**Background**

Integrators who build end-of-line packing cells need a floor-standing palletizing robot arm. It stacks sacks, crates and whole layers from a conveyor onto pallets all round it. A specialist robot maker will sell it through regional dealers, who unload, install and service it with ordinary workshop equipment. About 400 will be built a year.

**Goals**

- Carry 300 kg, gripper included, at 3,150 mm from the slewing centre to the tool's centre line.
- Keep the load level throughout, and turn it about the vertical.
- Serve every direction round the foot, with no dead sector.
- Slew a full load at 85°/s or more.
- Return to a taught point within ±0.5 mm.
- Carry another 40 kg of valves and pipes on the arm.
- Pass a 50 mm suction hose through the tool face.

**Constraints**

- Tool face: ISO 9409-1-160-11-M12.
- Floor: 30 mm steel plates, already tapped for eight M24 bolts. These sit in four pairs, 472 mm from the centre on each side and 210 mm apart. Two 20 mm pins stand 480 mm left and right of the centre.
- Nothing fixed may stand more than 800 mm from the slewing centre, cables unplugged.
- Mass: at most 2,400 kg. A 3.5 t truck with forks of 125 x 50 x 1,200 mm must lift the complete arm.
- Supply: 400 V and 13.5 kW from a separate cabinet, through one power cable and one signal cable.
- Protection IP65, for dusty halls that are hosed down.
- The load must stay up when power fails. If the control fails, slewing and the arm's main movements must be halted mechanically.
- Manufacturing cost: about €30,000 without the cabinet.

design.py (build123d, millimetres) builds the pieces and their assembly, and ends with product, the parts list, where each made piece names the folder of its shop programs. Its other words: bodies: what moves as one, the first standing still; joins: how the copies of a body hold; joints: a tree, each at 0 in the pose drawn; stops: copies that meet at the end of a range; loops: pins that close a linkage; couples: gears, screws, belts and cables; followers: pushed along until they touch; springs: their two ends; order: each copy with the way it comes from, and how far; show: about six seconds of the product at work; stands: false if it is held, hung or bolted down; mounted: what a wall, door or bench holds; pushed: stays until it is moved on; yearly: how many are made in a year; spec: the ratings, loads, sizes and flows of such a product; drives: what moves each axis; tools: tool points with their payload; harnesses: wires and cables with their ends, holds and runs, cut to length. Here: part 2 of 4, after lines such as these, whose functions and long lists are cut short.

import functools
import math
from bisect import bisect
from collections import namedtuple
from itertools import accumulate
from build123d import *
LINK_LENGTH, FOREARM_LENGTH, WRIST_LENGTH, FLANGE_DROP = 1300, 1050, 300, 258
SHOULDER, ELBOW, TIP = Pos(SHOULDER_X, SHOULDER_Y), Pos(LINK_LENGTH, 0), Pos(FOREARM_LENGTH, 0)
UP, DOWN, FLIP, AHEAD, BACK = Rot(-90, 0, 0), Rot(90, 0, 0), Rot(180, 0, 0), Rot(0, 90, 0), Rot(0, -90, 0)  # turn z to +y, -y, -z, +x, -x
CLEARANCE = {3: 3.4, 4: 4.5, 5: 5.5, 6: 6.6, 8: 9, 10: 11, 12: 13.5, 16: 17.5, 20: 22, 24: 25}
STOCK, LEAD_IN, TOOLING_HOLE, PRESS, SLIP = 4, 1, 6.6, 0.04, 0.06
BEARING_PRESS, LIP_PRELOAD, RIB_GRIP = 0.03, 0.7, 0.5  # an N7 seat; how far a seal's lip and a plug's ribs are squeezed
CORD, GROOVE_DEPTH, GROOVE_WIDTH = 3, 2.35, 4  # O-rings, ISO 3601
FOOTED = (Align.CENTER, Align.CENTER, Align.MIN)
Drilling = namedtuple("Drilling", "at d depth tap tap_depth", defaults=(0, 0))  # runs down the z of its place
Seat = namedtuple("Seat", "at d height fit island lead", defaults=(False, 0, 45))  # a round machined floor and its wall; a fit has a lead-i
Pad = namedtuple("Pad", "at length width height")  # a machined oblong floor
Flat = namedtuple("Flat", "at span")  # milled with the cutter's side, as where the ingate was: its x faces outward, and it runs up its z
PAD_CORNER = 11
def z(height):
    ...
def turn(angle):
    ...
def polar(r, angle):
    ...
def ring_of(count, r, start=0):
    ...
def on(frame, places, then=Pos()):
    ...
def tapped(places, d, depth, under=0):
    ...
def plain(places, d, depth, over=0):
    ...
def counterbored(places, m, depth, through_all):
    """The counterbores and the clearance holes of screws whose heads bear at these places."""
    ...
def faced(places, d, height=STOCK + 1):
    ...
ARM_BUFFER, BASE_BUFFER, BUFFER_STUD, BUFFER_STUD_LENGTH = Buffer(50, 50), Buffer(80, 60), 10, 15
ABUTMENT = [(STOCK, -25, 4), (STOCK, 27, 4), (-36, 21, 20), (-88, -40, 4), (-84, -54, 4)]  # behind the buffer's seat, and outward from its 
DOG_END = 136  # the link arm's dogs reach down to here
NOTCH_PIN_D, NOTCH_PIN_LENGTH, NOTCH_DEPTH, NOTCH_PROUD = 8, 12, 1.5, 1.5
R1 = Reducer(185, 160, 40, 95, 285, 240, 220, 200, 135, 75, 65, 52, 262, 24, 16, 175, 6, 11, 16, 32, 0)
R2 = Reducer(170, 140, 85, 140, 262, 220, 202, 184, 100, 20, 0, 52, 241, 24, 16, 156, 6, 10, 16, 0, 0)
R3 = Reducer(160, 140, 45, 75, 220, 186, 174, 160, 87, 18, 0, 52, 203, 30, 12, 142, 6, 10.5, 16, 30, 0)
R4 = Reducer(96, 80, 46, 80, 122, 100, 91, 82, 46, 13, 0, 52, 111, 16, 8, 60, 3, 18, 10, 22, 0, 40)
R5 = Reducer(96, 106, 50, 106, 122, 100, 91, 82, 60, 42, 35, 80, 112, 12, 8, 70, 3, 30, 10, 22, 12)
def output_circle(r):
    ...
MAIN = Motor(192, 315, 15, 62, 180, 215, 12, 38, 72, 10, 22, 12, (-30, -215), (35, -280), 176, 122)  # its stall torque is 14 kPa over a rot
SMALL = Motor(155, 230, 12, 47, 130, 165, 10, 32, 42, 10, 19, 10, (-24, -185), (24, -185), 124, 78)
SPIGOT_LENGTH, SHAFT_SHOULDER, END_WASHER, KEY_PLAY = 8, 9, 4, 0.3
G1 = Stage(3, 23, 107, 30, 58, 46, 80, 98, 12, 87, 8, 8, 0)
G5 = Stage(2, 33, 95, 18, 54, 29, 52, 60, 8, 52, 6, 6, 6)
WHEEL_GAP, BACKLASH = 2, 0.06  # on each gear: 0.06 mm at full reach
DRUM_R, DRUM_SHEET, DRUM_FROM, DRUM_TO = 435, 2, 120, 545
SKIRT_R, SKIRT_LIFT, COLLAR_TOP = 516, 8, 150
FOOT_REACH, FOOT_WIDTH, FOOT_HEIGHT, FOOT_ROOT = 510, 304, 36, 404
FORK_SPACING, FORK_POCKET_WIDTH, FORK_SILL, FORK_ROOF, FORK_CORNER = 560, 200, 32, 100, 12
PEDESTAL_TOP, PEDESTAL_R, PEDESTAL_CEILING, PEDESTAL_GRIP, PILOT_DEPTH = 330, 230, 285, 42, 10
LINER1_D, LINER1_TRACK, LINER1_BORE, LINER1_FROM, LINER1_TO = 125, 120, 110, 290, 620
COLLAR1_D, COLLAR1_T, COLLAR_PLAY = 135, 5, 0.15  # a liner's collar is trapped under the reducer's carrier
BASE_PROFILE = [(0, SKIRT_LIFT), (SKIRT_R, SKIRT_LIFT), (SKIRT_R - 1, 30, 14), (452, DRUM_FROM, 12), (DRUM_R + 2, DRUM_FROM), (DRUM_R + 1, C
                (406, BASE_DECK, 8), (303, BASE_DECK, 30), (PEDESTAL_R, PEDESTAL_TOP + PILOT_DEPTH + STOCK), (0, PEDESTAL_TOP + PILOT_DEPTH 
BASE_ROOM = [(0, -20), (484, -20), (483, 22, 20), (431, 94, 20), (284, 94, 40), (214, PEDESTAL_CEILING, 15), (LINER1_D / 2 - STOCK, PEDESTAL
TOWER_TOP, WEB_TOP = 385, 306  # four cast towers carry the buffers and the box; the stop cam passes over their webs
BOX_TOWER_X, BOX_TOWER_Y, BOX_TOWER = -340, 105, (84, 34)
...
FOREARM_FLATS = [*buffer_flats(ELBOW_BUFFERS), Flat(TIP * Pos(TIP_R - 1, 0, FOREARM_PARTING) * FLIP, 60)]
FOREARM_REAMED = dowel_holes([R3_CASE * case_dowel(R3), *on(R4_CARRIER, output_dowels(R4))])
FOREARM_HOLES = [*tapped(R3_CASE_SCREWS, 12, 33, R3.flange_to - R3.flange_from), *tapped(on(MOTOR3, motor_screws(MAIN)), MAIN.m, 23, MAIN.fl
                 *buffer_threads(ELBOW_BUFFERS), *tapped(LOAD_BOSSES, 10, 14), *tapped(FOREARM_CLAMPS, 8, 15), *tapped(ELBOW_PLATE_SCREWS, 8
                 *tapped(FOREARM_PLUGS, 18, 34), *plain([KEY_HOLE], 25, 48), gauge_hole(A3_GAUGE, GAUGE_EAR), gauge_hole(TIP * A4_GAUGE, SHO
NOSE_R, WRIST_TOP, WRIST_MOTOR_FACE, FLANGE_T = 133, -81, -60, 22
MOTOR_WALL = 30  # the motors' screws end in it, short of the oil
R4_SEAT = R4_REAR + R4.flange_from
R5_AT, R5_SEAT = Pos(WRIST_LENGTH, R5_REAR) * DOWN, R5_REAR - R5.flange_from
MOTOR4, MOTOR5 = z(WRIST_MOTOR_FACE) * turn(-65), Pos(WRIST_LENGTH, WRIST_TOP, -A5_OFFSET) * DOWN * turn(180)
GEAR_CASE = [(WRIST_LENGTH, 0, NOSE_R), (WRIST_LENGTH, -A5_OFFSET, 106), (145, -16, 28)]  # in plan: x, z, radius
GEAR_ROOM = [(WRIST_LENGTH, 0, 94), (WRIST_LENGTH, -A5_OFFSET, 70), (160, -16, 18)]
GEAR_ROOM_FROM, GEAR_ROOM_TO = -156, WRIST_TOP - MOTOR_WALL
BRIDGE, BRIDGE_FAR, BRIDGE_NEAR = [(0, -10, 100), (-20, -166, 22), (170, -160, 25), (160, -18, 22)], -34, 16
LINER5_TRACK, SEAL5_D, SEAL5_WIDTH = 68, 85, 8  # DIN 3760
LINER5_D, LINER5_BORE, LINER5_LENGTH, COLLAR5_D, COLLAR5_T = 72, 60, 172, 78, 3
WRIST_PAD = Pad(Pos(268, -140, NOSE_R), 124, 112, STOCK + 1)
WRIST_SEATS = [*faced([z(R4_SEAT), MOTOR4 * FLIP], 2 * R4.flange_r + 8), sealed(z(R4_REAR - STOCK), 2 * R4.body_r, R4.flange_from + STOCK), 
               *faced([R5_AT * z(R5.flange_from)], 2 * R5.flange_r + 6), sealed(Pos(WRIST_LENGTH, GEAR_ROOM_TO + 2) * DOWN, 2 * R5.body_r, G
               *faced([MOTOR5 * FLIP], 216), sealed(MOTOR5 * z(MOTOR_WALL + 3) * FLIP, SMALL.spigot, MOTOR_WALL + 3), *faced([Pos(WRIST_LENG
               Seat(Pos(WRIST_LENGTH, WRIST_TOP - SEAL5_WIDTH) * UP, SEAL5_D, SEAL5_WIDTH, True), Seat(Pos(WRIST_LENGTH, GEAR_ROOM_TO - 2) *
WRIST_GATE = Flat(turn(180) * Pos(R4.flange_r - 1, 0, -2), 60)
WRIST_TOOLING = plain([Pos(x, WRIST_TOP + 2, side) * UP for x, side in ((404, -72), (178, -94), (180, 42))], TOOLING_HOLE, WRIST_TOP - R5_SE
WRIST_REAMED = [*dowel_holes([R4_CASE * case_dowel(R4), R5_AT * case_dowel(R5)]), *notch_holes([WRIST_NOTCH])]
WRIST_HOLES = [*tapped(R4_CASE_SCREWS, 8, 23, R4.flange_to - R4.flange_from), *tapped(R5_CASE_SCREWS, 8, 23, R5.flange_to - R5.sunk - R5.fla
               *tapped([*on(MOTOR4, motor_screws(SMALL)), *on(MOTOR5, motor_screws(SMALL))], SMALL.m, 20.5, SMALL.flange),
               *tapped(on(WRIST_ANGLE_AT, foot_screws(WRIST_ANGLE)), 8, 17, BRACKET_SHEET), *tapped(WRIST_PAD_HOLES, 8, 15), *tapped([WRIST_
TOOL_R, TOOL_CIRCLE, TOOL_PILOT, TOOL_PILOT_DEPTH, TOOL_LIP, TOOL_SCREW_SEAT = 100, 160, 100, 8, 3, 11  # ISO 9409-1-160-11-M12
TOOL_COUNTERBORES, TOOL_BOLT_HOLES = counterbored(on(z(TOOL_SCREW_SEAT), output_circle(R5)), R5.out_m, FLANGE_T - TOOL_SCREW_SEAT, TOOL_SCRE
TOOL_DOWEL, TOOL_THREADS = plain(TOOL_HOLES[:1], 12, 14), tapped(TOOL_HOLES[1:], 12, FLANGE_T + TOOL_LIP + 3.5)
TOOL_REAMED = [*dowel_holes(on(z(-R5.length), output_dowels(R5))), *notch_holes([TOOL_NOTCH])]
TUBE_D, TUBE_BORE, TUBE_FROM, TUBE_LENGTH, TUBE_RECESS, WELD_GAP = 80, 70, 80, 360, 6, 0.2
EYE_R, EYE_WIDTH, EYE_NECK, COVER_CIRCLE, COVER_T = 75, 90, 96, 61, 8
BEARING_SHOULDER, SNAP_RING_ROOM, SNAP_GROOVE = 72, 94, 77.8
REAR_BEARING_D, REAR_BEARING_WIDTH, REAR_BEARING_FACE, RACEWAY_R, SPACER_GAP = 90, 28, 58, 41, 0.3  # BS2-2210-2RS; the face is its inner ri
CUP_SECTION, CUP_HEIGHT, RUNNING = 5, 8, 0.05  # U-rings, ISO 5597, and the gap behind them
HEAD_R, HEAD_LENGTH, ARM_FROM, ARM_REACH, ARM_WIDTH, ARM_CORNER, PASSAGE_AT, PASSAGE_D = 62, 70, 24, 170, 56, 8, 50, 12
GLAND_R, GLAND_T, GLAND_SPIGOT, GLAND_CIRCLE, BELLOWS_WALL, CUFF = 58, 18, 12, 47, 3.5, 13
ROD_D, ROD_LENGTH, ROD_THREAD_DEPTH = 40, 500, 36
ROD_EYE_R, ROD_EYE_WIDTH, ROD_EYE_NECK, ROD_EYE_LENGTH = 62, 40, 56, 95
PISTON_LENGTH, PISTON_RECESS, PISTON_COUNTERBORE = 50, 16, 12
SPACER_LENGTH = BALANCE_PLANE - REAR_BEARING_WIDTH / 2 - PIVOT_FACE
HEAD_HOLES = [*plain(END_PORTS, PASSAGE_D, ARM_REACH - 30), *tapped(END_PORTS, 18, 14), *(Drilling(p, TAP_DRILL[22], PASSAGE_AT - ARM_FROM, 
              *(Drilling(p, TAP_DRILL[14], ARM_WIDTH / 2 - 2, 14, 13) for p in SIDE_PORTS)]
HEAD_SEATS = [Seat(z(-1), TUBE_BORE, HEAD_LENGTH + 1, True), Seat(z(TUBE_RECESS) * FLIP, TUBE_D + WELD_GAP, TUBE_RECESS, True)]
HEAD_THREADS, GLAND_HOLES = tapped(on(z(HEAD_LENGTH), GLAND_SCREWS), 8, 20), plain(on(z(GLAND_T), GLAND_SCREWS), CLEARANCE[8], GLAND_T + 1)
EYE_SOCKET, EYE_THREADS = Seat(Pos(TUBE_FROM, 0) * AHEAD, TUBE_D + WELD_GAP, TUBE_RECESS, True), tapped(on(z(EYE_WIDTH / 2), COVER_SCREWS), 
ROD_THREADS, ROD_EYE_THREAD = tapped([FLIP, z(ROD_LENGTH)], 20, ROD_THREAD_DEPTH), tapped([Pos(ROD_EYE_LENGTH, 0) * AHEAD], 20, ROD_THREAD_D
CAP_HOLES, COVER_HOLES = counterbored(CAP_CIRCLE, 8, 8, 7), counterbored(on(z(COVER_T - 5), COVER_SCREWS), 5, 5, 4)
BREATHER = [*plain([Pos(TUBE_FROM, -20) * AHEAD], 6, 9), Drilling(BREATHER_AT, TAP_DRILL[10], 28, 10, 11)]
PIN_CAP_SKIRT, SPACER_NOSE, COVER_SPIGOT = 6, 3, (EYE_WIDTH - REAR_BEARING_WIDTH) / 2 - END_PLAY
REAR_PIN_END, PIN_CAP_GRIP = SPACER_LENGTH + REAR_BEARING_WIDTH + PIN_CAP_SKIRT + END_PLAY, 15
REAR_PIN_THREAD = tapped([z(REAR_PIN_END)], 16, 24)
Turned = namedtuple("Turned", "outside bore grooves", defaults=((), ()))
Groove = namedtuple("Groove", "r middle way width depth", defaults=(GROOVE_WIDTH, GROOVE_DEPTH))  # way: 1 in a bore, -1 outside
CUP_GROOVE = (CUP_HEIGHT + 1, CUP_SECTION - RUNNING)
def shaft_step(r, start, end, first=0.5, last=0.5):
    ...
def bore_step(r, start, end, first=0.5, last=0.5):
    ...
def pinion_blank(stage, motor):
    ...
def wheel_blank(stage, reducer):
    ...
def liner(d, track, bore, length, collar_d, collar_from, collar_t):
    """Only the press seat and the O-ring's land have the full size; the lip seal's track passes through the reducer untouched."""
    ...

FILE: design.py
LINER1 = liner(LINER1_D, LINER1_TRACK, LINER1_BORE, LINER1_TO - LINER1_FROM, COLLAR1_D, PEDESTAL_TOP - COLLAR1_T - LINER1_FROM, COLLAR1_T)
LINER5 = liner(LINER5_D, LINER5_TRACK, LINER5_BORE, LINER5_LENGTH, COLLAR5_D, FLANGE_T - TOOL_PILOT_DEPTH - COLLAR5_T, COLLAR5_T)
TOOL_FLANGE = Turned(shaft_step(TOOL_R, -TOOL_LIP, FLANGE_T, 1, 1), [*bore_step(R5.carrier_r, -TOOL_LIP, 0, last=0), *bore_step(COLLAR5_D / 2 + 0.5, 0, COLLAR5_T, last=0),
                                                                      *bore_step(LINER5_D / 2, COLLAR5_T, FLANGE_T - TOOL_PILOT_DEPTH),
                                                                      *bore_step(TOOL_PILOT / 2, FLANGE_T - TOOL_PILOT_DEPTH, FLANGE_T, 0, 1)])
TUBE = Turned(shaft_step(TUBE_D / 2, 0, TUBE_LENGTH, 1, 1), bore_step(TUBE_BORE / 2, 0, TUBE_LENGTH, 1, 1))
PISTON = Turned(shaft_step(TUBE_BORE / 2 - RUNNING, 0, PISTON_LENGTH, 1, 1),
                [*bore_step(16, 0, PISTON_COUNTERBORE, last=0), *bore_step(11, PISTON_COUNTERBORE, PISTON_LENGTH - PISTON_RECESS, 0, 0),
                 *bore_step(ROD_D / 2 + RUNNING, PISTON_LENGTH - PISTON_RECESS, PISTON_LENGTH, 0)],
                [Groove(TUBE_BORE / 2 - RUNNING, 20, -1, *CUP_GROOVE), Groove(ROD_D / 2 + RUNNING, PISTON_LENGTH - 6, 1)])
PISTON_ROD = Turned([(ROD_D / 2 - 1.5, 0), (ROD_D / 2, 4), (ROD_D / 2, ROD_LENGTH - 4), (ROD_D / 2 - 1.5, ROD_LENGTH)])  # the tapers lead the seals on
GLAND = Turned([*shaft_step((TUBE_BORE - SLIP) / 2, -GLAND_SPIGOT, 0, 1, 0), *shaft_step(GLAND_R, 0, GLAND_T, 0.5, 1)], bore_step(ROD_D / 2 + RUNNING, -GLAND_SPIGOT, GLAND_T, 1, 1),
               [Groove((TUBE_BORE - SLIP) / 2, -6, -1), Groove(ROD_D / 2 + RUNNING, -2, 1, *CUP_GROOVE)])
PIN_R, HEEL_PIN_SHOULDER = (PIN_D - PIN_PLAY) / 2, BALANCE_PLANE + BEARING_WIDTH / 2 - CAP_SEAT
REAR_PIN = Turned(shaft_step(PIN_R, -PIN_DEPTH, REAR_PIN_END, 1.5, 1.5), (), [Groove(PIN_R, PIN_LOCK_AT - PIN_DEPTH, -1, *PIN_LOCK_GROOVE)])
PIN_CAP = Turned([*shaft_step(REAR_BEARING_FACE / 2, -PIN_CAP_SKIRT, 0, last=0), *shaft_step(31, 0, 22, 0.5, 3), *shaft_step(18, 22, 32, 0, 2)],
                 [*bore_step(PIN_D / 2 + 0.25, -PIN_CAP_SKIRT, 0, last=0), *bore_step(CLEARANCE[16] / 2, 0, PIN_CAP_GRIP), *bore_step(13, PIN_CAP_GRIP, 32, 0)])
SPACER = Turned([*shaft_step(BEARING_SHOULDER / 2 - SPACER_GAP, 0, SPACER_LENGTH - SPACER_NOSE), *shaft_step(REAR_BEARING_FACE / 2, SPACER_LENGTH - SPACER_NOSE, SPACER_LENGTH, 0)],
                bore_step(PIN_D / 2 + RUNNING, 0, SPACER_LENGTH, 1))
HEEL_PIN = Turned([*shaft_step(PIN_R, PIN_END - CAP_SEAT, HEEL_PIN_SHOULDER, 2, 0), *shaft_step((JOURNAL_D - SLIP) / 2, HEEL_PIN_SHOULDER, 0, 1, 0), *shaft_step(CAP_D / 2, 0, 14, 0.5, 2)])
EYE_COVER = Turned([*shaft_step(REAR_BEARING_D / 2 - 0.1, -COVER_SPIGOT, 0, 1, 0), *shaft_step(EYE_R - 1, 0, COVER_T, 0.5, 3)],
                   bore_step(BEARING_SHOULDER / 2, -COVER_SPIGOT, COVER_T, 0.5, 6))
NOTCH_PIN = Turned(shaft_step((NOTCH_PIN_D + PRESS) / 2, -NOTCH_PIN_LENGTH, 0))
NOTCH_POST = Turned([*shaft_step((NOTCH_POST_SPIGOT + PRESS) / 2, -30, 0, 1, 0), (NOTCH_POST_D / 2, 0), (NOTCH_POST_D / 2, NOTCH_POST_HEIGHT - 12), (NOTCH_PIN_D / 2 + 1, NOTCH_POST_HEIGHT)])
POST = Turned(shaft_step(POST_D / 2, 0, POST_HEIGHT), bore_step(4.5, 0, POST_HEIGHT, 0, 0))

# ---------------------------------------------------------------- connector box and converter board
BOX_X, BOX_FLOOR, BOX_HEIGHT, BOX_WALL, BOX_BOTTOM, BOX_STOCK = -561, 254, 166, 6, 8, 2
BOX_ROOM, BOX_CORNER, BOX_FACE = (190, 368), 12, 109  # inside; the milled faces in front and behind; the sockets end 696 behind axis 1
RIM_WIDTH, RIM_T, GASKET_AT, LID_SCREWS_AT, LID_T = 22, 12, 5, 15, 5  # the screws stand outside the gasket
BOX = Pos(BOX_X, 0, BOX_FLOOR)
BOX_SCREW_Y, BOX_FACE_WALL = 105, BOX_FACE - BOX_ROOM[0] / 2
BOX_SCREWS = [Pos(BOX_FACE + BRACKET_SHEET, side * BOX_SCREW_Y, height) * AHEAD for side in (-1, 1) for height in (24, 100)]  # they end blind in two ribs
GLAND_AT, GLAND_HOLE = Pos(BOX_FACE, 0, 60) * AHEAD, 63.5
# The box hangs on a folded console, whose foot reaches through the drum onto two towers of the base.
CONSOLE_X, CONSOLE_TOP, CONSOLE_WINDOW = BOX_X + BOX_FACE, TOWER_TOP + BRACKET_SHEET, 84
CONSOLE_AT = Pos(CONSOLE_X, 0, CONSOLE_TOP) * FLIP
CONSOLE = Angle(148, 246, [(foot.position.X - CONSOLE_X, foot.position.Y) for foot in BOX_FEET], [(123, 135, 10), (-123, 135, 10)], None)
CONSOLE_LEG_HOLES = [(place.position.Y, CONSOLE_TOP - BOX_FLOOR - place.position.Z, d) for places, d in ((BOX_SCREWS, CLEARANCE[8]), ([GLAND_AT], CONSOLE_WINDOW)) for place in places]
MOTOR_SOCKET_AT, DATA_SOCKET_AT = (Pos(-BOX_FACE, y, 100) * BACK for y in (0, -115))
MOTOR_SOCKET_SCREWS, MOTOR_SOCKET_CUTOUT = [Pos(x, y, 5) for x in (-16, 16) for y in (-65, 65)], (36, 112, 4)  # size 24 B bulkhead housing
BOARD_AT, BOARD_SIZE, BOARD_T, BOSS_TOP = Pos(-8, -112) * turn(180), (164, 124), 1.6, 32
BOARD_HOLES = [Pos(x, y) for x in (-76, 0, 76) for y in (-56, 56)]
BOARD_BOSSES, RING_LUG, LOCK_WASHER = on(BOARD_AT * z(BOSS_TOP), BOARD_HOLES), 1, 1
EARTH_AT, EARTH_BAR, EARTH_WAYS, EARTH_PITCH = Pos(-15, 160, BOSS_TOP), (110, 14, 14), 7, 10
EARTH_BAR_SCREWS = [Pos(x, 0, EARTH_BAR[2]) for x in (-47, 47)]
EARTH_BOSSES = on(EARTH_AT * z(-EARTH_BAR[2]), EARTH_BAR_SCREWS)
BOARD_SOCKETS, DATA_HEADER = [(-60 + 30 * k, 44) for k in range(5)], (-60, -30)
DATA_NETS = ["+24V", "GND", "TX_P", "TX_N", "RX_P", "RX_N", "SCREEN"]
LID_SCREWS = [turn(90 * k) * Pos(BOX_ROOM[k % 2] / 2 + LID_SCREWS_AT, side * (BOX_ROOM[1 - k % 2] / 2 - 35), BOX_HEIGHT + LID_T) for k in range(4) for side in (-1, 0, 1)]
BOX_SEATS = [Seat(GLAND_AT * z(-BOX_FACE_WALL - 1), GLAND_HOLE, BOX_FACE_WALL + 1), *faced([*BOARD_BOSSES, *EARTH_BOSSES], 21)]
BOX_PADS = [Pad(MOTOR_SOCKET_AT * Pos(0, -30), 60, 220, 8), Pad(GLAND_AT * Pos(-4, 0), 140, CONSOLE.width + 24, 10)]
BOX_GATE = Flat(Pos(BOX_ROOM[0] / 2 + RIM_WIDTH - 1, 0, BOX_HEIGHT - RIM_T - 1), 400)
BOX_HOLES = [*tapped(LID_SCREWS, 5, RIM_T + 2, LID_T), *tapped(BOARD_BOSSES, 3, 8), *tapped(EARTH_BOSSES, 6, 13), *tapped(BOX_SCREWS, 8, 19, BRACKET_SHEET),
             *tapped(on(MOTOR_SOCKET_AT, MOTOR_SOCKET_SCREWS), 4, 8.5, 5), *tapped([DATA_SOCKET_AT], 25, 17)]
DRUM_GAP, DRUM_WINDOW = 0.2, (35, BOX_FLOOR + 14, CONSOLE_TOP + 4)  # degrees between the shells; the window's degrees, sill and lintel


def resolver_nets(axis):
    """Four twisted pairs and their screen."""
    return [*(f"{winding}{axis}_{end}" for winding in ("EXC", "SIN", "COS") for end in "PN"), f"TEMP{axis}", "GND", "SCREEN"]


# ================================================================ shapes that many pieces use
def outline(corners):
    """A sketch through (x, y) corners; a third number rounds that corner."""
    turning = sum(a[0] * b[1] - b[0] * a[1] for a, b in zip(corners, [*corners[1:], corners[0]]))
    with BuildSketch() as sketch:
        Polygon(*[corner[:2] for corner in corners[::1 if turning > 0 else -1]], align=None)
        for x, y, *radius in corners:
            if radius:
                fillet(sketch.vertices().sort_by_distance((x, y, 0))[0], radius[0])
    return sketch.sketch


def belt_round(circles, grown=0.0):
    """The sketch that a belt round these (x, y, radius) circles encloses."""
    middle = sum((Vector(x, y) for x, y, _ in circles), Vector()) / len(circles)
    wheels = sorted(((Vector(x, y), r + grown) for x, y, r in circles), key=lambda w: math.atan2(w[0].Y - middle.Y, w[0].X - middle.X))
    pairs = list(zip(wheels, [*wheels[1:], wheels[0]]))
    leaves = [math.degrees(math.atan2((b - a).Y, (b - a).X) - math.acos((ra - rb) / (b - a).length)) for (a, ra), (b, rb) in pairs]
    with BuildSketch() as sketch:
        with BuildLine():
            for k, ((a, ra), (b, rb)) in enumerate(pairs):
                wrap = (leaves[k] - leaves[k - 1]) % 360
                ThreePointArc(*(a + Vector(polar(ra, leaves[k - 1] + wrap * share)) for share in (0, 0.5, 1)))
                Line(a + Vector(polar(ra, leaves[k])), b + Vector(polar(rb, leaves[k])))
        make_face()
    return sketch.sketch


def spun(corners):
    """A solid of revolution about z through (radius, z) corners."""
    with BuildPart() as solid:
        revolve(Plane.XZ * outline(corners), Axis.Z)
    return solid.part


def prism(sketch, start, end, taper=0):
    with BuildPart() as solid:
        extrude(z(start) * sketch, end - start, taper=taper)
    return solid.part


def drafted(circles, *levels):
    """A solid through (z, growth) levels of the belt round these circles."""
    return Solid.make_loft([z(height) * belt_round(circles, grown).face().outer_wire() for height, grown in levels], ruled=True)


def slab(length, width, height, corner=PAD_CORNER):
    return prism(outline([(x * length / 2, y * width / 2, corner) for x, y in ((-1, -1), (1, -1), (1, 1), (-1, 1))]), 0, height)


def rod(r, start, end):
    return z(min(start, end)) * Solid.make_cylinder(r, abs(end - start))


def sleeve(inner, outer, start, end):
    return spun([(inner, start), (outer, start), (outer, end), (inner, end)])


def boss(r, root, top, draft=3):
    """A cast boss, r at its top."""
    return spun([(0, root), (r + abs(top - root) * math.tan(math.radians(draft)), root), (r, top), (0, top)])


def run_out(face, radius, sunk=0.5):
    """The corners of a cast fillet between the floor and an upright face."""
    end = face + radius + 1
    return [(0, -5), (end, -5), (end, -sunk), (face - sunk, -sunk, radius), (face - sunk, radius + 1), (0, radius + 1)]


def tower(length, width, root, top):
    """A cast block that has these sizes at its top."""
    grown = 2 * (top - root) * math.tan(math.radians(1.2))
    return prism(outline([(x * (length + grown) / 2, y * (width + grown) / 2, 14) for x, y in ((-1, -1), (1, -1), (1, 1), (-1, 1))]), root, top, taper=1.2)


def abutments(seats, roots):
    """The cast lugs behind a pair of buffers, from these heights up."""
    return [seat * drafted_outline([(x, -way * out, r) for x, out, r in ABUTMENT], root - seat.position.Z, ARM_BUFFER.d / 2) for seat, root, way in zip(seats, roots, (1, -1))]


def dog(inner, outer, angles, root):
    return drafted_outline([(*polar(r, angle), 5) for r, angle in zip((inner, outer, outer, inner), sorted(angles * 2))], root, DOG_END)


def drafted_outline(corners, root, end):
    """A cast prism that has this outline at its end, and grows toward its root."""
    return prism(outline(corners), end, root, taper=-1.2)


def machine(seats=(), pads=(), holes=(), flats=()):
    """Cuts seats, pads, holes and flats out of the part that is being built."""
    cuts = [flat.at * Pos(10, 0) * slab(20, flat.span + 20, 150, 9.9) for flat in flats]
    for seat in seats:
        r, inner, slope = seat.d / 2, seat.island / 2, math.tan(math.radians(seat.lead))
        mouth = [(r, seat.height - LEAD_IN / slope), (r + LEAD_IN + 0.5 * slope, seat.height + 0.5), (inner, seat.height + 0.5)] if seat.fit else [(r, seat.height), (inner, seat.height)]
        cuts.append(seat.at * spun([(inner, 0), (r, 0), *mouth]))
    cuts += [pad.at * slab(*pad[1:]) for pad in pads]
    for cut in cuts:
        add(cut, mode=Mode.SUBTRACT, clean=False)
    if holes:
        add([hole.at * drilled(*hole[1:]) for hole in holes], mode=Mode.SUBTRACT)


@functools.cache
def drilled(d, depth, tap, tap_depth):
    mouth = [(tap / 2, 1), (tap / 2, -tap_depth), (d / 2, -tap_depth)] if tap else [(d / 2, 1)]
    return spun([(0, 1), *mouth, (d / 2, -depth), (0, -depth)])


def pointed(hole):
    """A hole that ends in the drill's point."""
    return spun([(0, 0), (hole.d / 2, 0), (hole.d / 2, -hole.depth), (0, -hole.depth - 0.3 * hole.d)])


def section(x, y0, y1, z0, z1, n, mid, slope):
    """The outline across x: y0 to y1 wide at height mid, z0 to z1 high. n: 2 an ellipse, 6 nearly square (above, below). Both halves lean in from mid by slope, the draft."""
    y, half, edges, spans = (y0 + y1) / 2, (y1 - y0) / 2, [], 20
    for high, power in zip((z1 - mid, z0 - mid), n):
        lean = min(slope * abs(high), 0.6 * half)
        turns = [k * math.pi / 400 for k in range(401)]
        rise = [abs(math.sin(t)) ** (2 / power) if 0 < k < 400 else 0 for k, t in enumerate(turns)]
        across = [math.copysign(abs(math.cos(t)) ** (2 / power), math.cos(t)) for t in turns]
        fine = [Vector(x, y + (half - lean * r) * c, mid + high * r) for c, r in zip(across, rise)]
        run = [0, *accumulate(math.hypot(across[k + 1] - across[k], rise[k + 1] - rise[k]) for k in range(400))]
        spots = [(bisect(run, s := run[-1] * k / spans) - 1, s) for k in range(1, spans)]
        points = [fine[0], *(fine[i] + (fine[i + 1] - fine[i]) * ((s - run[i]) / (run[i + 1] - run[i])) for i, s in spots), fine[-1]]
        ways = [Vector(0, -lean, way * high) * (run[-1] / spans) for way in (1, -1)]
        edges.append(Edge.make_spline(points, ways, parameters=list(range(spans + 1)), scale=False))
    return Wire(edges)


def rounded(row, depth, how):
    """Rows that close an end over depth, as a "dome" or as a "barrel" about z."""
    x, y0, y1, z0, z1, n, mid = row
    y, out = (y0 + y1) / 2, []
    for f in (0.12, 0.2, 0.3, 0.4, 0.5, 0.6, 0.7, 0.8, 0.87, 0.93, 0.97, 0.99, 1):
        fz = f if how == "dome" else 1 - (1 - f) ** 4 * 1.3
        out.append((x + depth * (1 - math.sqrt(1 - f * f)), y + (y0 - y) * f, y + (y1 - y) * f, mid + (z0 - mid) * fz, mid + (z1 - mid) * fz, n, mid))
    return out


def even(rows, count):
    """Rows at even steps, on curves that pass through the given ones and never overshoot them."""
    flat = [(*r[:5], *r[5], r[6]) for r in rows]
    steps = [math.hypot(b[0] - a[0], max(abs(v - u) for u, v in zip(a[1:5], b[1:5]))) for a, b in zip(flat, flat[1:])]
    rates = [[(v - u) / h for u, v in zip(a, b)] for a, b, h in zip(flat, flat[1:], steps)]
    slopes = [rates[0], *([2 * p * q / (p + q) if p * q > 0 else 0 for p, q in zip(a, b)] for a, b in zip(rates, rates[1:])), rates[-1]]
    out = []
    for i in range(count):
        s, k = i * sum(steps) / (count - 1), 0
        while k < len(steps) - 1 and s > steps[k]:
            s, k = s - steps[k], k + 1
        t, h = s / steps[k], steps[k]
        r = [(1 + 2 * t) * (1 - t) ** 2 * a + t * (1 - t) ** 2 * h * p + t * t * (3 - 2 * t) * b + t * t * (t - 1) * h * q for a, b, p, q in zip(flat[k], flat[k + 1], slopes[k], slopes[k + 1])]
        out.append((*r[:5], (r[5], r[6]), r[7]))
    return out


def body(rows, mid, wall=0, start=None, end=None, draft=2, count=24):
    """A smooth solid along x through rows (x, y0, y1, z0, z1, n), widest at z = mid. start, end: (depth, how) rounds that end. With wall: the room inside."""
    rows = [(*r[:5], r[5] if isinstance(r[5], tuple) else (r[5], r[5]), mid) for r in rows]
    if wall:
        near = [(rows[max(k - 1, 0)], rows[min(k + 1, len(rows) - 1)]) for k in range(len(rows))]
        rows = [(r[0], *(r[i] + wall * math.hypot(1, (b[i] - a[i]) / (b[0] - a[0])) * (1 if i % 2 else -1) for i in range(1, 5)), *r[5:]) for r, (a, b) in zip(rows, near)]
    if start:
        rows = rounded(rows[0], *start) + rows[1:]
    if end:
        rows = rows[:-1] + rounded(rows[-1], -end[0], end[1])[::-1]
    rows = even(rows, count)
    near = [(rows[max(k - 1, 0)], rows[min(k + 1, len(rows) - 1)]) for k in range(len(rows))]
    steep = [min(math.hypot(1, max(abs(b[1] - a[1]), abs(b[2] - a[2])) / (b[0] - a[0])), 4) for a, b in near]
    return Solid.make_loft([section(*r, math.tan(math.radians(draft)) * s) for r, s in zip(rows, steep)])


# ================================================================ castings: the outer bodies, the raw casting, the machined piece
@functools.cache
def base_bodies():
    with BuildPart() as skirt:
        revolve(Plane.XZ * outline(BASE_PROFILE), Axis.Z)
        recess = outline([(DRUM_R + 5, -128, 22), (600, -185), (600, 185), (DRUM_R + 5, 128, 22)])
        add([turn(90 * k) * prism(recess, FOOT_HEIGHT, DRUM_FROM + 1, taper=-1.5) for k in range(4)], mode=Mode.SUBTRACT)
        foot = outline([(FOOT_ROOT, -FOOT_WIDTH / 2, 12), (FOOT_REACH, 10 - FOOT_WIDTH / 2, 26), (FOOT_REACH, FOOT_WIDTH / 2 - 10, 26), (FOOT_ROOT, FOOT_WIDTH / 2, 12)])
        add([turn(90 * k) * Pos(FOOT_REACH - 5, -FOOT_WIDTH / 2) * Solid.make_box(40, FOOT_WIDTH, FOOT_HEIGHT + 1) for k in range(4)], mode=Mode.SUBTRACT)
        add([turn(90 * k) * prism(foot, SKIRT_LIFT, end, taper=5) for k in range(4) for end in (FOOT_HEIGHT, -STOCK)])
        add(boss(R1.carrier_r - STOCK - 1, PEDESTAL_TOP + 20, PEDESTAL_TOP + STOCK), mode=Mode.SUBTRACT)
        for side, seat in zip((1, -1), BASE_BUFFERS):
            add(Pos(BOX_TOWER_X, side * BOX_TOWER_Y) * tower(*BOX_TOWER, DRUM_FROM - 5, TOWER_TOP + STOCK))
            foot = seat * Pos(2 - BUFFER_TOWER[0] / 2, 0, -seat.position.Z)
            add(foot * tower(*BUFFER_TOWER, DRUM_FROM - 5, TOWER_TOP + STOCK))
            add(foot * Pos(0, side * 70) * tower(*BUFFER_WEB, DRUM_FROM - 4, WEB_TOP))
            add(foot * Pos(0, -side * 46) * tower(BUFFER_TOWER[0] + 16, 42, DRUM_FROM - 3, COLLAR_TOP - 6))
    return [skirt.part]


@functools.cache
def base_cores():
    def opening(width, low, high, inner, outer):
        return Plane.YZ * prism(outline([(-width / 2, low, 16), (width / 2, low, 16), (width / 2 - 4, high, 16), (4 - width / 2, high, 16)]), inner, outer)
    half = FORK_POCKET_WIDTH / 2
    mouth = outline([(y, height, FORK_CORNER) for y, height in ((-half, FORK_SILL), (half, FORK_SILL), (half, FORK_ROOF), (-half, FORK_ROOF))])
    fork_pockets = [Pos(0, side * FORK_SPACING / 2) * (Plane.YZ * prism(mouth, -SKIRT_R, SKIRT_R)) for side in (-1, 1)]
    behind_feet = [turn(90 * k) * prism(outline([(414, -146, 30), (600, -212), (600, 212), (414, 146, 30)]), -30, DRUM_FROM) for k in range(4)]
    return [spun(BASE_ROOM) - behind_feet, *fork_pockets, turn(180) * opening(124, 80, 272, 190, 362)]


@functools.cache
def base_casting():
    with BuildPart() as casting:
        add(base_bodies())
        for core in base_cores():
            add(core, mode=Mode.SUBTRACT)
    return casting.part


def make_base_frame():
    with BuildPart() as frame:
        add(base_casting())
        machine(BASE_SEATS, BASE_PADS, BASE_TOOLING + BASE_HOLES + BASE_REAMED, [BASE_GATE, *BASE_FLATS])
    return frame.part


def upright_body(rows):
    return turn(90) * body([(height, -front, -rear, *rest) for height, rear, front, *rest in rows], 0, draft=1.5)


@functools.cache
def column_bodies():
    ring = spun([(0, RING_BACK - STOCK), (RING_R, RING_BACK - STOCK, 3), (RING_R + 1, 0), (RING_R - 2, RING_FACE + STOCK), (0, RING_FACE + STOCK)])
    ear = SHOULDER * turn(A2_GAUGE_ANGLE)
    return [upright_body(COLUMN_ROWS), UP * spun(TURNTABLE), SHOULDER * ring, Pos(*PIVOT) * boss(58, -20, PIVOT_FACE + STOCK, 2.5),
            ear * (drafted([(A2_GAUGE_R, 0, 18), (RING_R - 22, 0, 36)], (A2_GAUGE_SEAT, 0), (RING_FACE - 1, -0.5)) + Pos(A2_GAUGE_R, 0) * boss(13, RING_FACE - 2, A2_GAUGE_SEAT + GAUGE_EAR))]

@functools.cache
def column_casting():
    shell, turntable, *bosses = column_bodies()
    room, collar = upright_body(COLUMN_ROOM), SHOULDER * boss(RING_R + 18, -501, 0, 4)
    with BuildPart() as casting:
        add(shell)
        add(turntable)
        for pocket in COLUMN_POCKETS:  # open to the far side, with ribs between them
            add(prism(outline(pocket), -14, 400) & room, mode=Mode.SUBTRACT)
            add(prism(outline(pocket), -500, -12) - collar, mode=Mode.SUBTRACT)
        add(prism(outline(FRONT_WALL), -500, FRONT_WALL_EDGE) - collar, mode=Mode.SUBTRACT)
        add(SHOULDER * boss(RING_R - 6, -400, RING_BACK - STOCK, 6.5), mode=Mode.SUBTRACT)
        add(SHOULDER * prism(outline([(0, 0), polar(420, -70), polar(420, 10)]), -400, RING_BACK - STOCK), mode=Mode.SUBTRACT)
        add(bosses)
        add(SHOULDER * prism(outline(STOP_LUG), 0, RING_FACE + STOCK, taper=1.5))
        add(abutments(SHOULDER_BUFFERS, (84, 0)))
        add([LIFTING_PAD * slab(150, 136, -30), REST * slab(190, 190, -36)])
        add(GUARD_AT * Pos(-20, -220) * Solid.make_box(GUARD.foot + 26, 262, 80), mode=Mode.SUBTRACT)
        add(GUARD_AT * Pos(12, -38, -16) * Solid.make_box(GUARD.foot, 134, 16))
        add(SHOULDER * boss(MOTOR_PAD_R, 0, MOTOR_FACE - STOCK))
        rib = Plane.XZ * prism(outline([(120, 0), (120, MOTOR_FACE + 1), (190, MOTOR_FACE + 1), (222, RING_BACK), (222, 0)]), -9, 9)
        add([SHOULDER * turn(22.5 + 45 * k) * rib for k in range(8)])
        half = MAIN.square / 2 + 3
        add(MOTOR1 * prism(outline([(-half, -half, 20), (half, -half, 20), (half, half, 20), (-half, half, 20)]), -STOCK, 20))
        add([TRUNK_CLAMP * boss(17, -55, 0), DECK_CLAMP * boss(17, -25, STOCK)])
        add([UP * spun(CHAMBER), UP * spun(TURNTABLE_RELIEF)], mode=Mode.SUBTRACT)
        add(MOTOR1 * rod(MAIN.spigot / 2 - STOCK, -20, DECK - CHAMBER_TOP + 8), mode=Mode.SUBTRACT)
        bore, spigot = R2.body_r - STOCK, MAIN.spigot / 2 - STOCK
        add(SHOULDER * spun([(0, -60), (spigot, -60), (spigot, R2_REAR - 8), (bore, R2_REAR - 8, 5), (bore, 130), (0, 130)]), mode=Mode.SUBTRACT)
        add(Pos(*PIVOT) * spun([(0, -60), (42, -60), (36, 170), (PIN_D / 2 - STOCK, 200), (PIN_D / 2 - STOCK, 320), (0, 320)]), mode=Mode.SUBTRACT)
    return casting.part


def make_column():
    with BuildPart() as column:
        add(column_casting())
        machine(COLUMN_SEATS, COLUMN_PADS, COLUMN_TOOLING + COLUMN_HOLES + COLUMN_REAMED, [COLUMN_GATE, *COLUMN_FLATS])
        add([*(hole.at * pointed(hole) for hole in COLUMN_RELIEFS), *(face.at * rod(face.d / 2, 0, face.height) for face in COLUMN_SPOT_FACES)], mode=Mode.SUBTRACT)
    return column.part


@functools.cache
def link_bodies():
    beam = body(LINK_ROWS, LINK_PARTING, end=(ELBOW_R, "dome"), draft=LINK_DRAFT, count=36)
    flute = Pos(0, 0, FLUTE_FLOOR + FLUTE_R) * AHEAD * spun([(0, FLUTE_FROM), (FLUTE_R - 4, FLUTE_FROM), (FLUTE_R + 6, (FLUTE_FROM + FLUTE_TO) / 2, 11000), (FLUTE_R - 1, FLUTE_TO), (0, FLUTE_TO)])
    recess = R2_REAR + R2.length - STOCK
    disc = spun([(0, 222), (122, 222, 10), (128, recess), (R2.carrier_r - STOCK - 1, recess), (R2.carrier_r - STOCK, DISC_BACK), (204, DISC_BACK, 3), (208, 205, 10), (244, 205, 10), (248, DISC_BACK, 3),
                 (DISC_R - 2, DISC_BACK, 5), (DISC_R, LINK_PARTING), (DISC_R - 0.5, DISC_FACE, 7), (0, DISC_FACE)])
    recess = R3_REAR + R3.length - STOCK
    flange = spun([(0, 282), (98, 282, 15), (114, recess), (R3.carrier_r - STOCK - 1, recess), (R3.carrier_r - STOCK, ELBOW_BACK - STOCK), (177, ELBOW_BACK - STOCK), (179, LINK_PARTING),
                   (170, ELBOW_FLOOR + 8), (0, ELBOW_FLOOR + 8)])
    half = ARM_BUFFER.d / 2
    dogs = [dog(DISC_R - 3, STOP_R + half, SHOULDER_DOG, LINK_PARTING + 1), ELBOW * dog(ELBOW_STOP_R - half, ELBOW_STOP_R + half, ELBOW_DOG, LINK_PARTING - 9),
            LINK_NOTCHES[0] * boss(11, -40, -NOTCH_PROUD)]
    with BuildPart() as shell:
        add(beam)
        add([flute, rod(DISC_R - 16, 150, DISC_FACE - 14), ELBOW * rod(165, 150, ELBOW_FLOOR)], mode=Mode.SUBTRACT)
    return [shell.part, disc, ELBOW * flange, *dogs]


@functools.cache
def link_room(wall=LINK_WALL):
    return body([*LINK_ROWS[:-1], (1230, -172, 188, 218, 402, (6, 5))], LINK_PARTING + 15, wall, draft=LINK_DRAFT + 1, count=16)


@functools.cache
def link_casting():
    shell, *bosses = link_bodies()
    toe = TOE_AT * DOWN * prism(outline(run_out(1, TOE_FILLET)), -1.5 * LINK_WALL, 1.5 * LINK_WALL)
    *nose, nose_r = BUTTRESS[0]
    with BuildPart() as casting:
        add(shell)
        add(link_room() - Pos(*HEEL) * rod(HEEL_R + 20, HEEL_UNDER - 10, 500), mode=Mode.SUBTRACT)
        add(prism(outline(LINK_SCOOP), 100, 500) - toe, mode=Mode.SUBTRACT)
        add(prism(outline(LINK_FORK), 100, HEEL_UNDER), mode=Mode.SUBTRACT)
        for part in bosses:
            add(part)
        add(link_room(LINK_WALL / 2) & prism(belt_round(BUTTRESS), LINK_PARTING, 500))
        add(Pos(*nose, DISC_FACE) * spun(run_out(nose_r, BUTTRESS_FILLET)))
        add(drafted(ELBOW_OPENING, (ELBOW_FLOOR + STOCK, 0), (470, 9)), mode=Mode.SUBTRACT)
        add([ELBOW * spun(ELBOW_HUB), Pos(*HEEL) * boss(46, DISC_FACE - 10, HEEL_BOSS, 8), LINK_CLAMPS[0] * boss(17, -55, STOCK), LINK_CLAMPS[1] * boss(15, -85, STOCK)])
        add([Pos(*HEEL) * boss(29, HEEL_BOSS - 1, HEEL_SEAT + 3), LINK_EARTH * boss(8, -24, STOCK)])
        add(Pos(*HEEL) * rod(PIN_D / 2 - STOCK, DISC_FACE - 8, 470), mode=Mode.SUBTRACT)
    return casting.part


def make_link_arm():
    with BuildPart() as arm:
        add(link_casting())
        machine(LINK_SEATS, LOAD_PADS, LINK_TOOLING + LINK_HOLES + LINK_REAMED, [LINK_GATE])
    return arm.part


@functools.cache
def forearm_bodies():
    with BuildPart() as shell:
        add(body(FOREARM_ROWS, FOREARM_PARTING, start=(FOREARM_R, "barrel"), end=(TIP_R, "dome"), count=48))
        add(drafted(TIP_POCKET, (POCKET_FLOOR + STOCK, 0), (200, 9)), mode=Mode.SUBTRACT)
        add(TIP * boss(CUP_R - 1, 0, CUP_FLOOR - STOCK, 1.5), mode=Mode.SUBTRACT)
        add(TIP * spun(CUP_RELIEF), mode=Mode.SUBTRACT)
    ear = turn(A3_GAUGE_ANGLE) * drafted([(A3_GAUGE_R, 0, 14), (FOREARM_R - 16, 0, 30)], (A3_GAUGE_SEAT, 1.5), (FOREARM_PARTING, 2), (A3_GAUGE_SEAT + GAUGE_EAR, 0))
    lugs = [*abutments(ELBOW_BUFFERS, [FOREARM_PARTING - 1] * 2), ear, TIP * prism(outline(A4_GAUGE_LUG), FOREARM_PARTING - 1, 32, taper=1.5)]
    bosses = [*(place * boss(17, -24, STOCK) for place in (*LOAD_BOSSES, *FOREARM_CLAMPS)), *(cap * boss(45, -30, STOCK) for cap in CORE_CAPS)]
    return [shell.part, boss(MOTOR_PAD_R, 20, MOTOR_FACE - STOCK), *lugs, *bosses]


def forearm_room(wall=FOREARM_WALL):
    return body([(110, -205, 230, -30, 128, (5, 3)), *FOREARM_ROWS[3:-1]], FOREARM_PARTING + 5, wall, count=14)


@functools.cache
def forearm_cores():
    with BuildPart() as room:
        add(forearm_room())
        add([rod(FOREARM_R - 10, -100, 200), TIP * rod(CUP_R + 18, -100, 200)], mode=Mode.SUBTRACT)
        add([place * rod(21, -28, 10) for place in (*LOAD_BOSSES[:4], *FOREARM_CLAMPS, *on(z(-BRACKET_SHEET), ELBOW_PLATE_SCREWS))], mode=Mode.SUBTRACT)
        add([cap * rod(50, -28, 10) for cap in CORE_CAPS], mode=Mode.SUBTRACT)
    return [room.part, spun(ELBOW_CHAMBER), *(cap * boss(CORE_CAP_D / 2 - STOCK - 2, -45, 50, 1.5) for cap in CORE_CAPS)]


@functools.cache
def forearm_casting():
    shell, *bosses = forearm_bodies()
    with BuildPart() as casting:
        add(shell)
        add(bosses)
        for core in forearm_cores():
            add(core, mode=Mode.SUBTRACT)
    return casting.part


def make_forearm():
    with BuildPart() as arm:
        add(forearm_casting())
        machine(FOREARM_SEATS, [ELBOW_PAD], FOREARM_ACCESS + FOREARM_TOOLING + FOREARM_HOLES + FOREARM_REAMED, [FOREARM_GATE, *FOREARM_FLATS])
    return arm.part


@functools.cache
def wrist_bodies():
    with BuildPart() as case:
        extrude(DOWN * z(-WRIST_TOP - 2) * belt_round(GEAR_CASE), WRIST_TOP - R5_SEAT + 4)
        fillet(case.edges().filter_by(Plane.XZ), 6)
    ring = spun([(0, WRIST_MOTOR_FACE - STOCK), (R4.flange_r - 2, WRIST_MOTOR_FACE - STOCK, 10), (R4.flange_r + 1, 0), (R4.flange_r - 1, R4_SEAT + STOCK), (0, R4_SEAT + STOCK)])
    pad = prism(outline([(210, -187, 10), (326, -187, 10), (326, -93, 10), (210, -93, 10)]), 40, NOSE_R + STOCK, taper=1.5)
    return [case.part, ring, drafted(BRIDGE, (BRIDGE_FAR, -6), (BRIDGE_FAR + 5, -1), (0, 1), (BRIDGE_NEAR - 5, 0), (BRIDGE_NEAR, -5)), pad]


@functools.cache
def wrist_casting():
    with BuildPart() as casting:
        for part in wrist_bodies():
            add(part)
        bore, spigot, floor = R4.body_r - STOCK, SMALL.spigot / 2 - STOCK, WRIST_MOTOR_FACE + MOTOR_WALL
        add(spun([(0, -80), (spigot, -80), (spigot, floor), (bore, floor, 4), (bore, 80), (0, 80)]), mode=Mode.SUBTRACT)
        add(DOWN * prism(belt_round(GEAR_ROOM), -GEAR_ROOM_TO, -GEAR_ROOM_FROM), mode=Mode.SUBTRACT)
        add(Pos(WRIST_LENGTH, 0) * UP * spun([(0, -210), (bore, -210), (bore, GEAR_ROOM_TO - 2), (32, GEAR_ROOM_TO - 2), (32, -70), (0, -70)]), mode=Mode.SUBTRACT)
        add(MOTOR5 * rod(spigot, -20, MOTOR_WALL + 9), mode=Mode.SUBTRACT)
    return casting.part


def make_wrist_housing():
    with BuildPart() as housing:
        add(wrist_casting())
        machine(WRIST_SEATS, [WRIST_PAD], WRIST_TOOLING + WRIST_HOLES + WRIST_REAMED, [WRIST_GATE])
    return housing.part


def round_the_room(grown):
    """The outline that lies this far outside the connector box's room."""
    with BuildSketch() as sketch:
        RectangleRounded(*(size + 2 * grown for size in BOX_ROOM), BOX_CORNER + grown)
    return sketch.sketch


def socket_window():
    with BuildSketch() as window:
        RectangleRounded(*MOTOR_SOCKET_CUTOUT)
    return window.sketch


@functools.cache
def box_casting():
    under_rim, floor = BOX_HEIGHT - RIM_T, BOX_BOTTOM + BOX_STOCK
    with BuildPart() as casting:
        add(prism(round_the_room(BOX_WALL), -BOX_STOCK, under_rim, taper=-1.5))
        face = BOX_FACE + BOX_STOCK
        add(prism(outline([(-face, -145, 6), (0, -145), (0, 90), (-face, 90, 6)]), 62, under_rim, taper=-3))
        add(prism(outline([(0, -125), (face, -125, 6), (face, 125, 6), (0, 125)]), -BOX_STOCK, under_rim, taper=-1.5))
        add(prism(round_the_room(RIM_WIDTH), under_rim, BOX_HEIGHT + STOCK, taper=1.5))
        add(prism(round_the_room(0), floor, BOX_HEIGHT + 10), mode=Mode.SUBTRACT)
        add([place * boss(r, floor - BOSS_TOP - 1, BOX_STOCK) for places, r in ((BOARD_BOSSES, 3.5), (EARTH_BOSSES, 8)) for place in places])
        add([Pos(BOX_ROOM[0] / 2 - 4, side * BOX_SCREW_Y, floor - 1) * slab(24, 22, 106, 8) for side in (-1, 1)])
    return casting.part


def make_connector_box():
    with BuildPart() as box:
        add(box_casting())
        add(prism(round_the_room(2 * RIM_WIDTH), BOX_HEIGHT, BOX_HEIGHT + 10), mode=Mode.SUBTRACT)
        add(prism(round_the_room(GASKET_AT + GROOVE_WIDTH / 2) - round_the_room(GASKET_AT - GROOVE_WIDTH / 2), BOX_HEIGHT - GROOVE_DEPTH, BOX_HEIGHT), mode=Mode.SUBTRACT)
        add(MOTOR_SOCKET_AT * prism(socket_window(), -BOX_FACE_WALL - 1, 1), mode=Mode.SUBTRACT)
        machine(BOX_SEATS, BOX_PADS, BOX_HOLES, [BOX_GATE])
    return box.part


# ================================================================ turned pieces and gears
def lathe(piece):
    """Revolves a turned piece into the part that is being built."""
    bore = piece.bore or [(0, piece.outside[0][1]), (0, piece.outside[-1][1])]
    revolve(Plane.XZ * outline([*piece.outside, *bore[::-1]]), Axis.Z)
    for groove in piece.grooves:
        add(ring_groove(*groove), mode=Mode.SUBTRACT)


def ring_groove(r, middle, way, width=GROOVE_WIDTH, depth=GROOVE_DEPTH):
    return sleeve(*sorted((r - way, r + way * depth)), middle - width / 2, middle + width / 2)


def teeth(module, count):
    """A sketch of involute teeth, 20 degrees, one tooth on +x."""
    pitch_r = module * count / 2
    base_r, tip_r, root_r = pitch_r * math.cos(math.radians(20)), pitch_r + module, pitch_r - 1.25 * module

    def half_angle(r):
        unrolled = [math.tan(a) - a for a in (math.radians(20), math.acos(min(base_r / r, 1)))]
        return math.degrees((math.pi * module / 2 - BACKLASH) / (2 * pitch_r) + unrolled[0] - unrolled[1])
    low = max(base_r, root_r)
    flank = [low + (tip_r - low) * share for share in (0, 0.1, 0.3, 0.6, 1)]
    edges = []
    for k in range(count):
        middle = k * 360 / count
        for side in (-1, 1):
            edges.append(Edge.make_spline([Vector(polar(r, middle + side * half_angle(r))) for r in flank]))
            if root_r < low:
                edges.append(Edge.make_line(*(polar(r, middle + side * half_angle(low)) for r in (root_r, low))))
        edges.append(Edge.make_three_point_arc(*(polar(tip_r, middle + side * half_angle(tip_r)) for side in (-1, 0, 1))))
        edges.append(Edge.make_three_point_arc(*(polar(root_r, middle + a) for a in (half_angle(low), 180 / count, 360 / count - half_angle(low)))))
    return Face(Wire(edges))


def cut_teeth(module, count, start, end):
    add(rod(module * count, start, end) - prism(teeth(module, count), start - 1, end + 1), mode=Mode.SUBTRACT)


def keyway(motor, start, end, play=0.0):
    return Pos(0, -motor.key / 2, start) * Solid.make_box(motor.key_top + play, motor.key, end - start)


def pinion(stage, motor):
    with BuildPart() as gear:
        lathe(pinion_blank(stage, motor))
        cut_teeth(stage.module, stage.pinion, stage.teeth_from - 1, stage.teeth_to + 1)
        add(keyway(motor, SHAFT_SHOULDER - 1, stage.teeth_to + 1, KEY_PLAY), mode=Mode.SUBTRACT)  # DIN 6885
    return gear.part


def wheel_screws(stage):
    return on(z(stage.width - stage.sunk), ring_of(stage.count, stage.circle))


def wheel_holes(stage):
    counterbores, holes = counterbored(wheel_screws(stage), stage.m, stage.sunk, stage.width - stage.sunk + 1)
    return counterbores * bool(stage.sunk), holes


def wheel(stage, reducer):
    with BuildPart() as gear:
        lathe(wheel_blank(stage, reducer))
        machine(holes=sum(wheel_holes(stage), []))
        cut_teeth(stage.module, stage.wheel, -1, stage.width + 1)
    return gear.part


def make_column_pinion():
    return pinion(G1, MAIN)


def make_column_wheel():
    return wheel(G1, R1)


def make_flange_pinion():
    return pinion(G5, SMALL)


def make_flange_wheel():
    return wheel(G5, R5)


def make_base_liner():
    with BuildPart() as liner:
        lathe(LINER1)
    return liner.part


def make_wrist_liner():
    with BuildPart() as liner:
        lathe(LINER5)
    return liner.part


def make_tool_flange():
    with BuildPart() as flange:
        lathe(TOOL_FLANGE)
        machine(holes=TOOL_COUNTERBORES + TOOL_BOLT_HOLES)
        machine(holes=TOOL_DOWEL + TOOL_THREADS + TOOL_REAMED)
    return flange.part


def notched(piece):
    """A turned piece with a vee along x in its top."""
    with BuildPart() as part:
        lathe(piece)
        with BuildSketch(Plane.YZ):
            with Locations((0, piece.outside[-1][1])):
                RegularPolygon(NOTCH_DEPTH, 4)
        extrude(amount=NOTCH_PIN_D, both=True, mode=Mode.SUBTRACT)
    return part.part


def make_notch_pin():
    return notched(NOTCH_PIN)


def make_notch_post():
    return notched(NOTCH_POST)


def make_clamp_post():
    with BuildPart() as post:
        lathe(POST)
    return post.part


# ================================================================ trailing stop of axis 1
def cam_outline():
    with BuildSketch() as sector:
        Circle(CAM_OUTER)
        Circle(CAM_INNER, mode=Mode.SUBTRACT)
        Polygon((0, 0), polar(2 * CAM_OUTER, -CAM_HALF), polar(2 * CAM_OUTER, CAM_HALF), align=None, mode=Mode.INTERSECT)
        fillet(sector.vertices(), 6)
    return sector.sketch

def make_stop_cam():
    with BuildPart() as cam:
        extrude(cam_outline(), CAM_HEIGHT)
        machine(holes=CAM_HOLES + CAM_REAMED)
    return cam.part


def drag_ring_flat():
    with BuildSketch() as flat:
        Circle(DRAG_R)
        add(outline([(0, 0), (*polar(NOSE_REACH, -NOSE_HALF), 5), (*polar(NOSE_REACH, NOSE_HALF), 5)]))
        fillet([v for v in flat.vertices() if 0 < v.X < DRAG_R], 8)
        Circle(DRAG_SPIGOT_R + DRAG_PLAY, mode=Mode.SUBTRACT)
    return flat.sketch


def make_drag_ring():
    with BuildPart() as ring:
        extrude(drag_ring_flat(), DRAG_T)
    return ring.part


# ================================================================ counterbalance
def eye_outline(radius, neck, length):
    with BuildSketch() as profile:
        Circle(radius)
        Rectangle(length, neck, align=(Align.MIN, Align.CENTER))
        fillet([v for v in profile.vertices() if 0 < v.X < radius], 12)
    return profile.sketch


def eye_seats(width):
    """The rod eye holds its bearing between two snap rings, the rear eye between a shoulder and a cover."""
    if width == ROD_EYE_WIDTH:
        return [*faced([side * z(BEARING_LAND / 2) for side in (Pos(), FLIP)], SNAP_RING_ROOM), Seat(z(-BEARING_LAND / 2 - 1), BEARING_D - BEARING_PRESS, BEARING_LAND + 1, True)]
    half = REAR_BEARING_WIDTH / 2
    return [Seat(z(-half), REAR_BEARING_D, width / 2 + half, True), Seat(z(1 - half) * FLIP, BEARING_SHOULDER, width / 2 - half + 1)]


def eye(radius, width, neck, length):
    """An eye with a bearing seat, and a neck along +x."""
    with BuildPart() as part:
        extrude(eye_outline(radius, neck, length), width / 2, both=True)
        machine(eye_seats(width))
    return part.part


def make_rear_eye():
    with BuildPart() as part:
        add(eye(EYE_R, EYE_WIDTH, EYE_NECK, TUBE_FROM + TUBE_RECESS))
        machine([EYE_SOCKET], holes=BREATHER + EYE_THREADS)
        add([hole.at * pointed(hole) for hole in BREATHER], mode=Mode.SUBTRACT)
    return part.part


def make_rod_eye():
    with BuildPart() as part:
        add(eye(ROD_EYE_R, ROD_EYE_WIDTH, ROD_EYE_NECK, ROD_EYE_LENGTH))
        machine(holes=ROD_EYE_THREAD)
    return part.part


def make_cylinder_tube():
    with BuildPart() as tube:
        lathe(TUBE)
    return tube.part


def head_outline():
    with BuildSketch() as arms:
        Circle(HEAD_R)
        RectangleRounded(ARM_WIDTH, 2 * ARM_REACH, ARM_CORNER)
        fillet([v for v in arms.vertices() if 1 < abs(v.Y) < HEAD_R], 12)
    return arms.sketch


def make_cylinder_head():
    with BuildPart() as head:
        Cylinder(HEAD_R, HEAD_LENGTH, align=FOOTED)
        extrude(z(ARM_FROM) * head_outline(), HEAD_LENGTH - ARM_FROM)
        machine(HEAD_SEATS, holes=HEAD_HOLES + HEAD_THREADS)
    return head.part


def make_gland():
    with BuildPart() as gland:
        lathe(GLAND)
        machine(holes=GLAND_HOLES)
    return gland.part


def make_piston():
    with BuildPart() as piston:
        lathe(PISTON)
    return piston.part


def make_piston_rod():
    with BuildPart() as piston_rod:
        lathe(PISTON_ROD)
        machine(holes=ROD_THREADS)
    return piston_rod.part


def make_rear_pin():
    with BuildPart() as pin:
        lathe(REAR_PIN)
        machine(holes=REAR_PIN_THREAD)
    return pin.part


def make_pin_cap():
    with BuildPart() as cap:
        lathe(PIN_CAP)
    return cap.part


def make_pin_spacer():
    with BuildPart() as spacer:
        lathe(SPACER)
    return spacer.part


def make_heel_pin():
    with BuildPart() as pin:
        lathe(HEEL_PIN)
        machine(holes=sum(CAP_HOLES, []))
    return pin.part


def make_eye_cover():
    with BuildPart() as cover:
        lathe(EYE_COVER)
        machine(holes=sum(COVER_HOLES, []))
    return cover.part


# ================================================================ sheet metal and the board
def drum_shell(window):
    with BuildPart() as shell:
        with BuildSketch(Plane.XZ.rotated((0, 0, DRUM_GAP / 2 - 90))):
            with Locations((DRUM_R - DRUM_SHEET, DRUM_FROM)):
                Rectangle(DRUM_SHEET, DRUM_TO - DRUM_FROM, align=Align.MIN)
        revolve(axis=Axis.Z, revolution_arc=180 - DRUM_GAP)
        if window:
            degrees, sill, lintel = window
            with BuildSketch(Plane.XZ.rotated((0, 0, -degrees / 2))):
                with Locations((DRUM_R - 10, sill)):
                    Rectangle(20, lintel - sill, align=Align.MIN)
            revolve(axis=Axis.Z, revolution_arc=degrees, mode=Mode.SUBTRACT)
        machine(holes=plain(DRUM_SCREWS[:len(DRUM_SCREW_ANGLES)] + STRAP_SCREWS[:2], CLEARANCE[6], 5))
    return shell.part


def make_front_drum_shell():
    return drum_shell(None)


def make_rear_drum_shell():
    return drum_shell(DRUM_WINDOW)


def make_drum_strap():
    with BuildPart() as strap:
        with BuildSketch(Plane.XZ.rotated((0, 0, -STRAP_SWEEP / 2))):
            with Locations((DRUM_R - DRUM_SHEET - STRAP_SHEET / 2, STRAP_Z)):
                Rectangle(STRAP_SHEET, STRAP_WIDTH)
        revolve(axis=Axis.Z, revolution_arc=STRAP_SWEEP)
        machine(holes=STRAP_THREADS)
    return strap.part


def quarter_bend(thickness, radius, width):
    """A bend along y between a floor on z = 0 that runs toward +x and a wall on x = 0."""
    outer = thickness + radius
    with BuildPart() as bend:
        with BuildSketch(Plane.XZ):
            with Locations((outer, outer)):
                Circle(outer)
                Circle(radius, mode=Mode.SUBTRACT)
            Rectangle(outer, outer, align=Align.MIN, mode=Mode.INTERSECT)
        extrude(amount=width / 2, both=True)
    return bend.part


def lid_flat():
    with BuildSketch() as flat:
        add(round_the_room(RIM_WIDTH))
        with Locations(*on(z(-BOX_HEIGHT - LID_T), LID_SCREWS)):
            Circle(CLEARANCE[5] / 2, mode=Mode.SUBTRACT)
    return flat.sketch


def make_box_lid():
    with BuildPart() as lid:
        extrude(lid_flat(), LID_T)
    return lid.part


def angle_bracket(angle, m=8, leg_holes=()):
    edge = BRACKET_SHEET + BRACKET_BEND
    with BuildPart() as bracket:
        extrude(outline([(edge, -angle.width / 2), (angle.foot, -angle.width / 2, 8), (angle.foot, angle.width / 2, 8), (edge, angle.width / 2)]), BRACKET_SHEET)
        add(quarter_bend(BRACKET_SHEET, BRACKET_BEND, angle.width))
        extrude(Plane.YZ * outline([(angle.width / 2, edge), *angle.leg, (-angle.width / 2, edge)]), BRACKET_SHEET)
        machine(holes=[*plain(foot_screws(angle), CLEARANCE[m], BRACKET_SHEET + 1), *(Drilling(Pos(0, y, height) * BACK, d, BRACKET_SHEET + 1) for y, height, d in leg_holes)])
        if angle.clamp:
            machine(holes=clamp_hole(leg_seat(angle, False)))
    return bracket.part


def make_conduit_guard():
    return angle_bracket(GUARD)


def make_wrist_bracket():
    return angle_bracket(WRIST_ANGLE)


def make_box_console():
    return angle_bracket(CONSOLE, 10, CONSOLE_LEG_HOLES)


def thrust_ring_flat():
    with BuildSketch() as flat:
        Circle(THRUST_RING_R)
        Circle(THRUST_RING_BORE / 2, mode=Mode.SUBTRACT)
        with Locations(*output_circle(R4)):
            Circle(CLEARANCE[R4.out_m] / 2, mode=Mode.SUBTRACT)
    return flat.sketch


def make_thrust_ring():
    with BuildPart() as ring:
        extrude(thrust_ring_flat(), THRUST_RING_T)
    return ring.part


def make_elbow_plate():
    with BuildPart() as plate:
        extrude(outline(ELBOW_PLATE), BRACKET_SHEET)
        with Locations(*ELBOW_PLATE_HOLES):
            Hole(CLEARANCE[8] / 2)
        machine(holes=clamp_hole(ELBOW_PLATE_CLAMP))
    return plate.part


def make_converter_board():
    with BuildPart() as board:
        Box(*BOARD_SIZE, BOARD_T, align=FOOTED)
        with Locations(*BOARD_HOLES):
            Hole(1.6)
    return board.part


# ================================================================ bought: cycloidal reducers
# Stations along a reducer, as shares of its length.
MAIN_BEARINGS, BEARING_SHARE, DISCS, DISC_SHARE, SEAL_AT, GEARS, INPUT_BEARINGS, INPUT_SHARE = (0.04, 0.55), 0.16, (0.21, 0.38), 0.16, 0.73, (0.75, 0.9), (0.02, 0.6), 0.12


def input_r(r):
    return r.sun_r - 3 if r.hollow_r else 28 if r.length > 100 else 23


def bearing_step(r):
    return round(0.055 * r.carrier_r)


def liner_r(r):
    return {R1: LINER1_D, R5: LINER5_D}[r] / 2
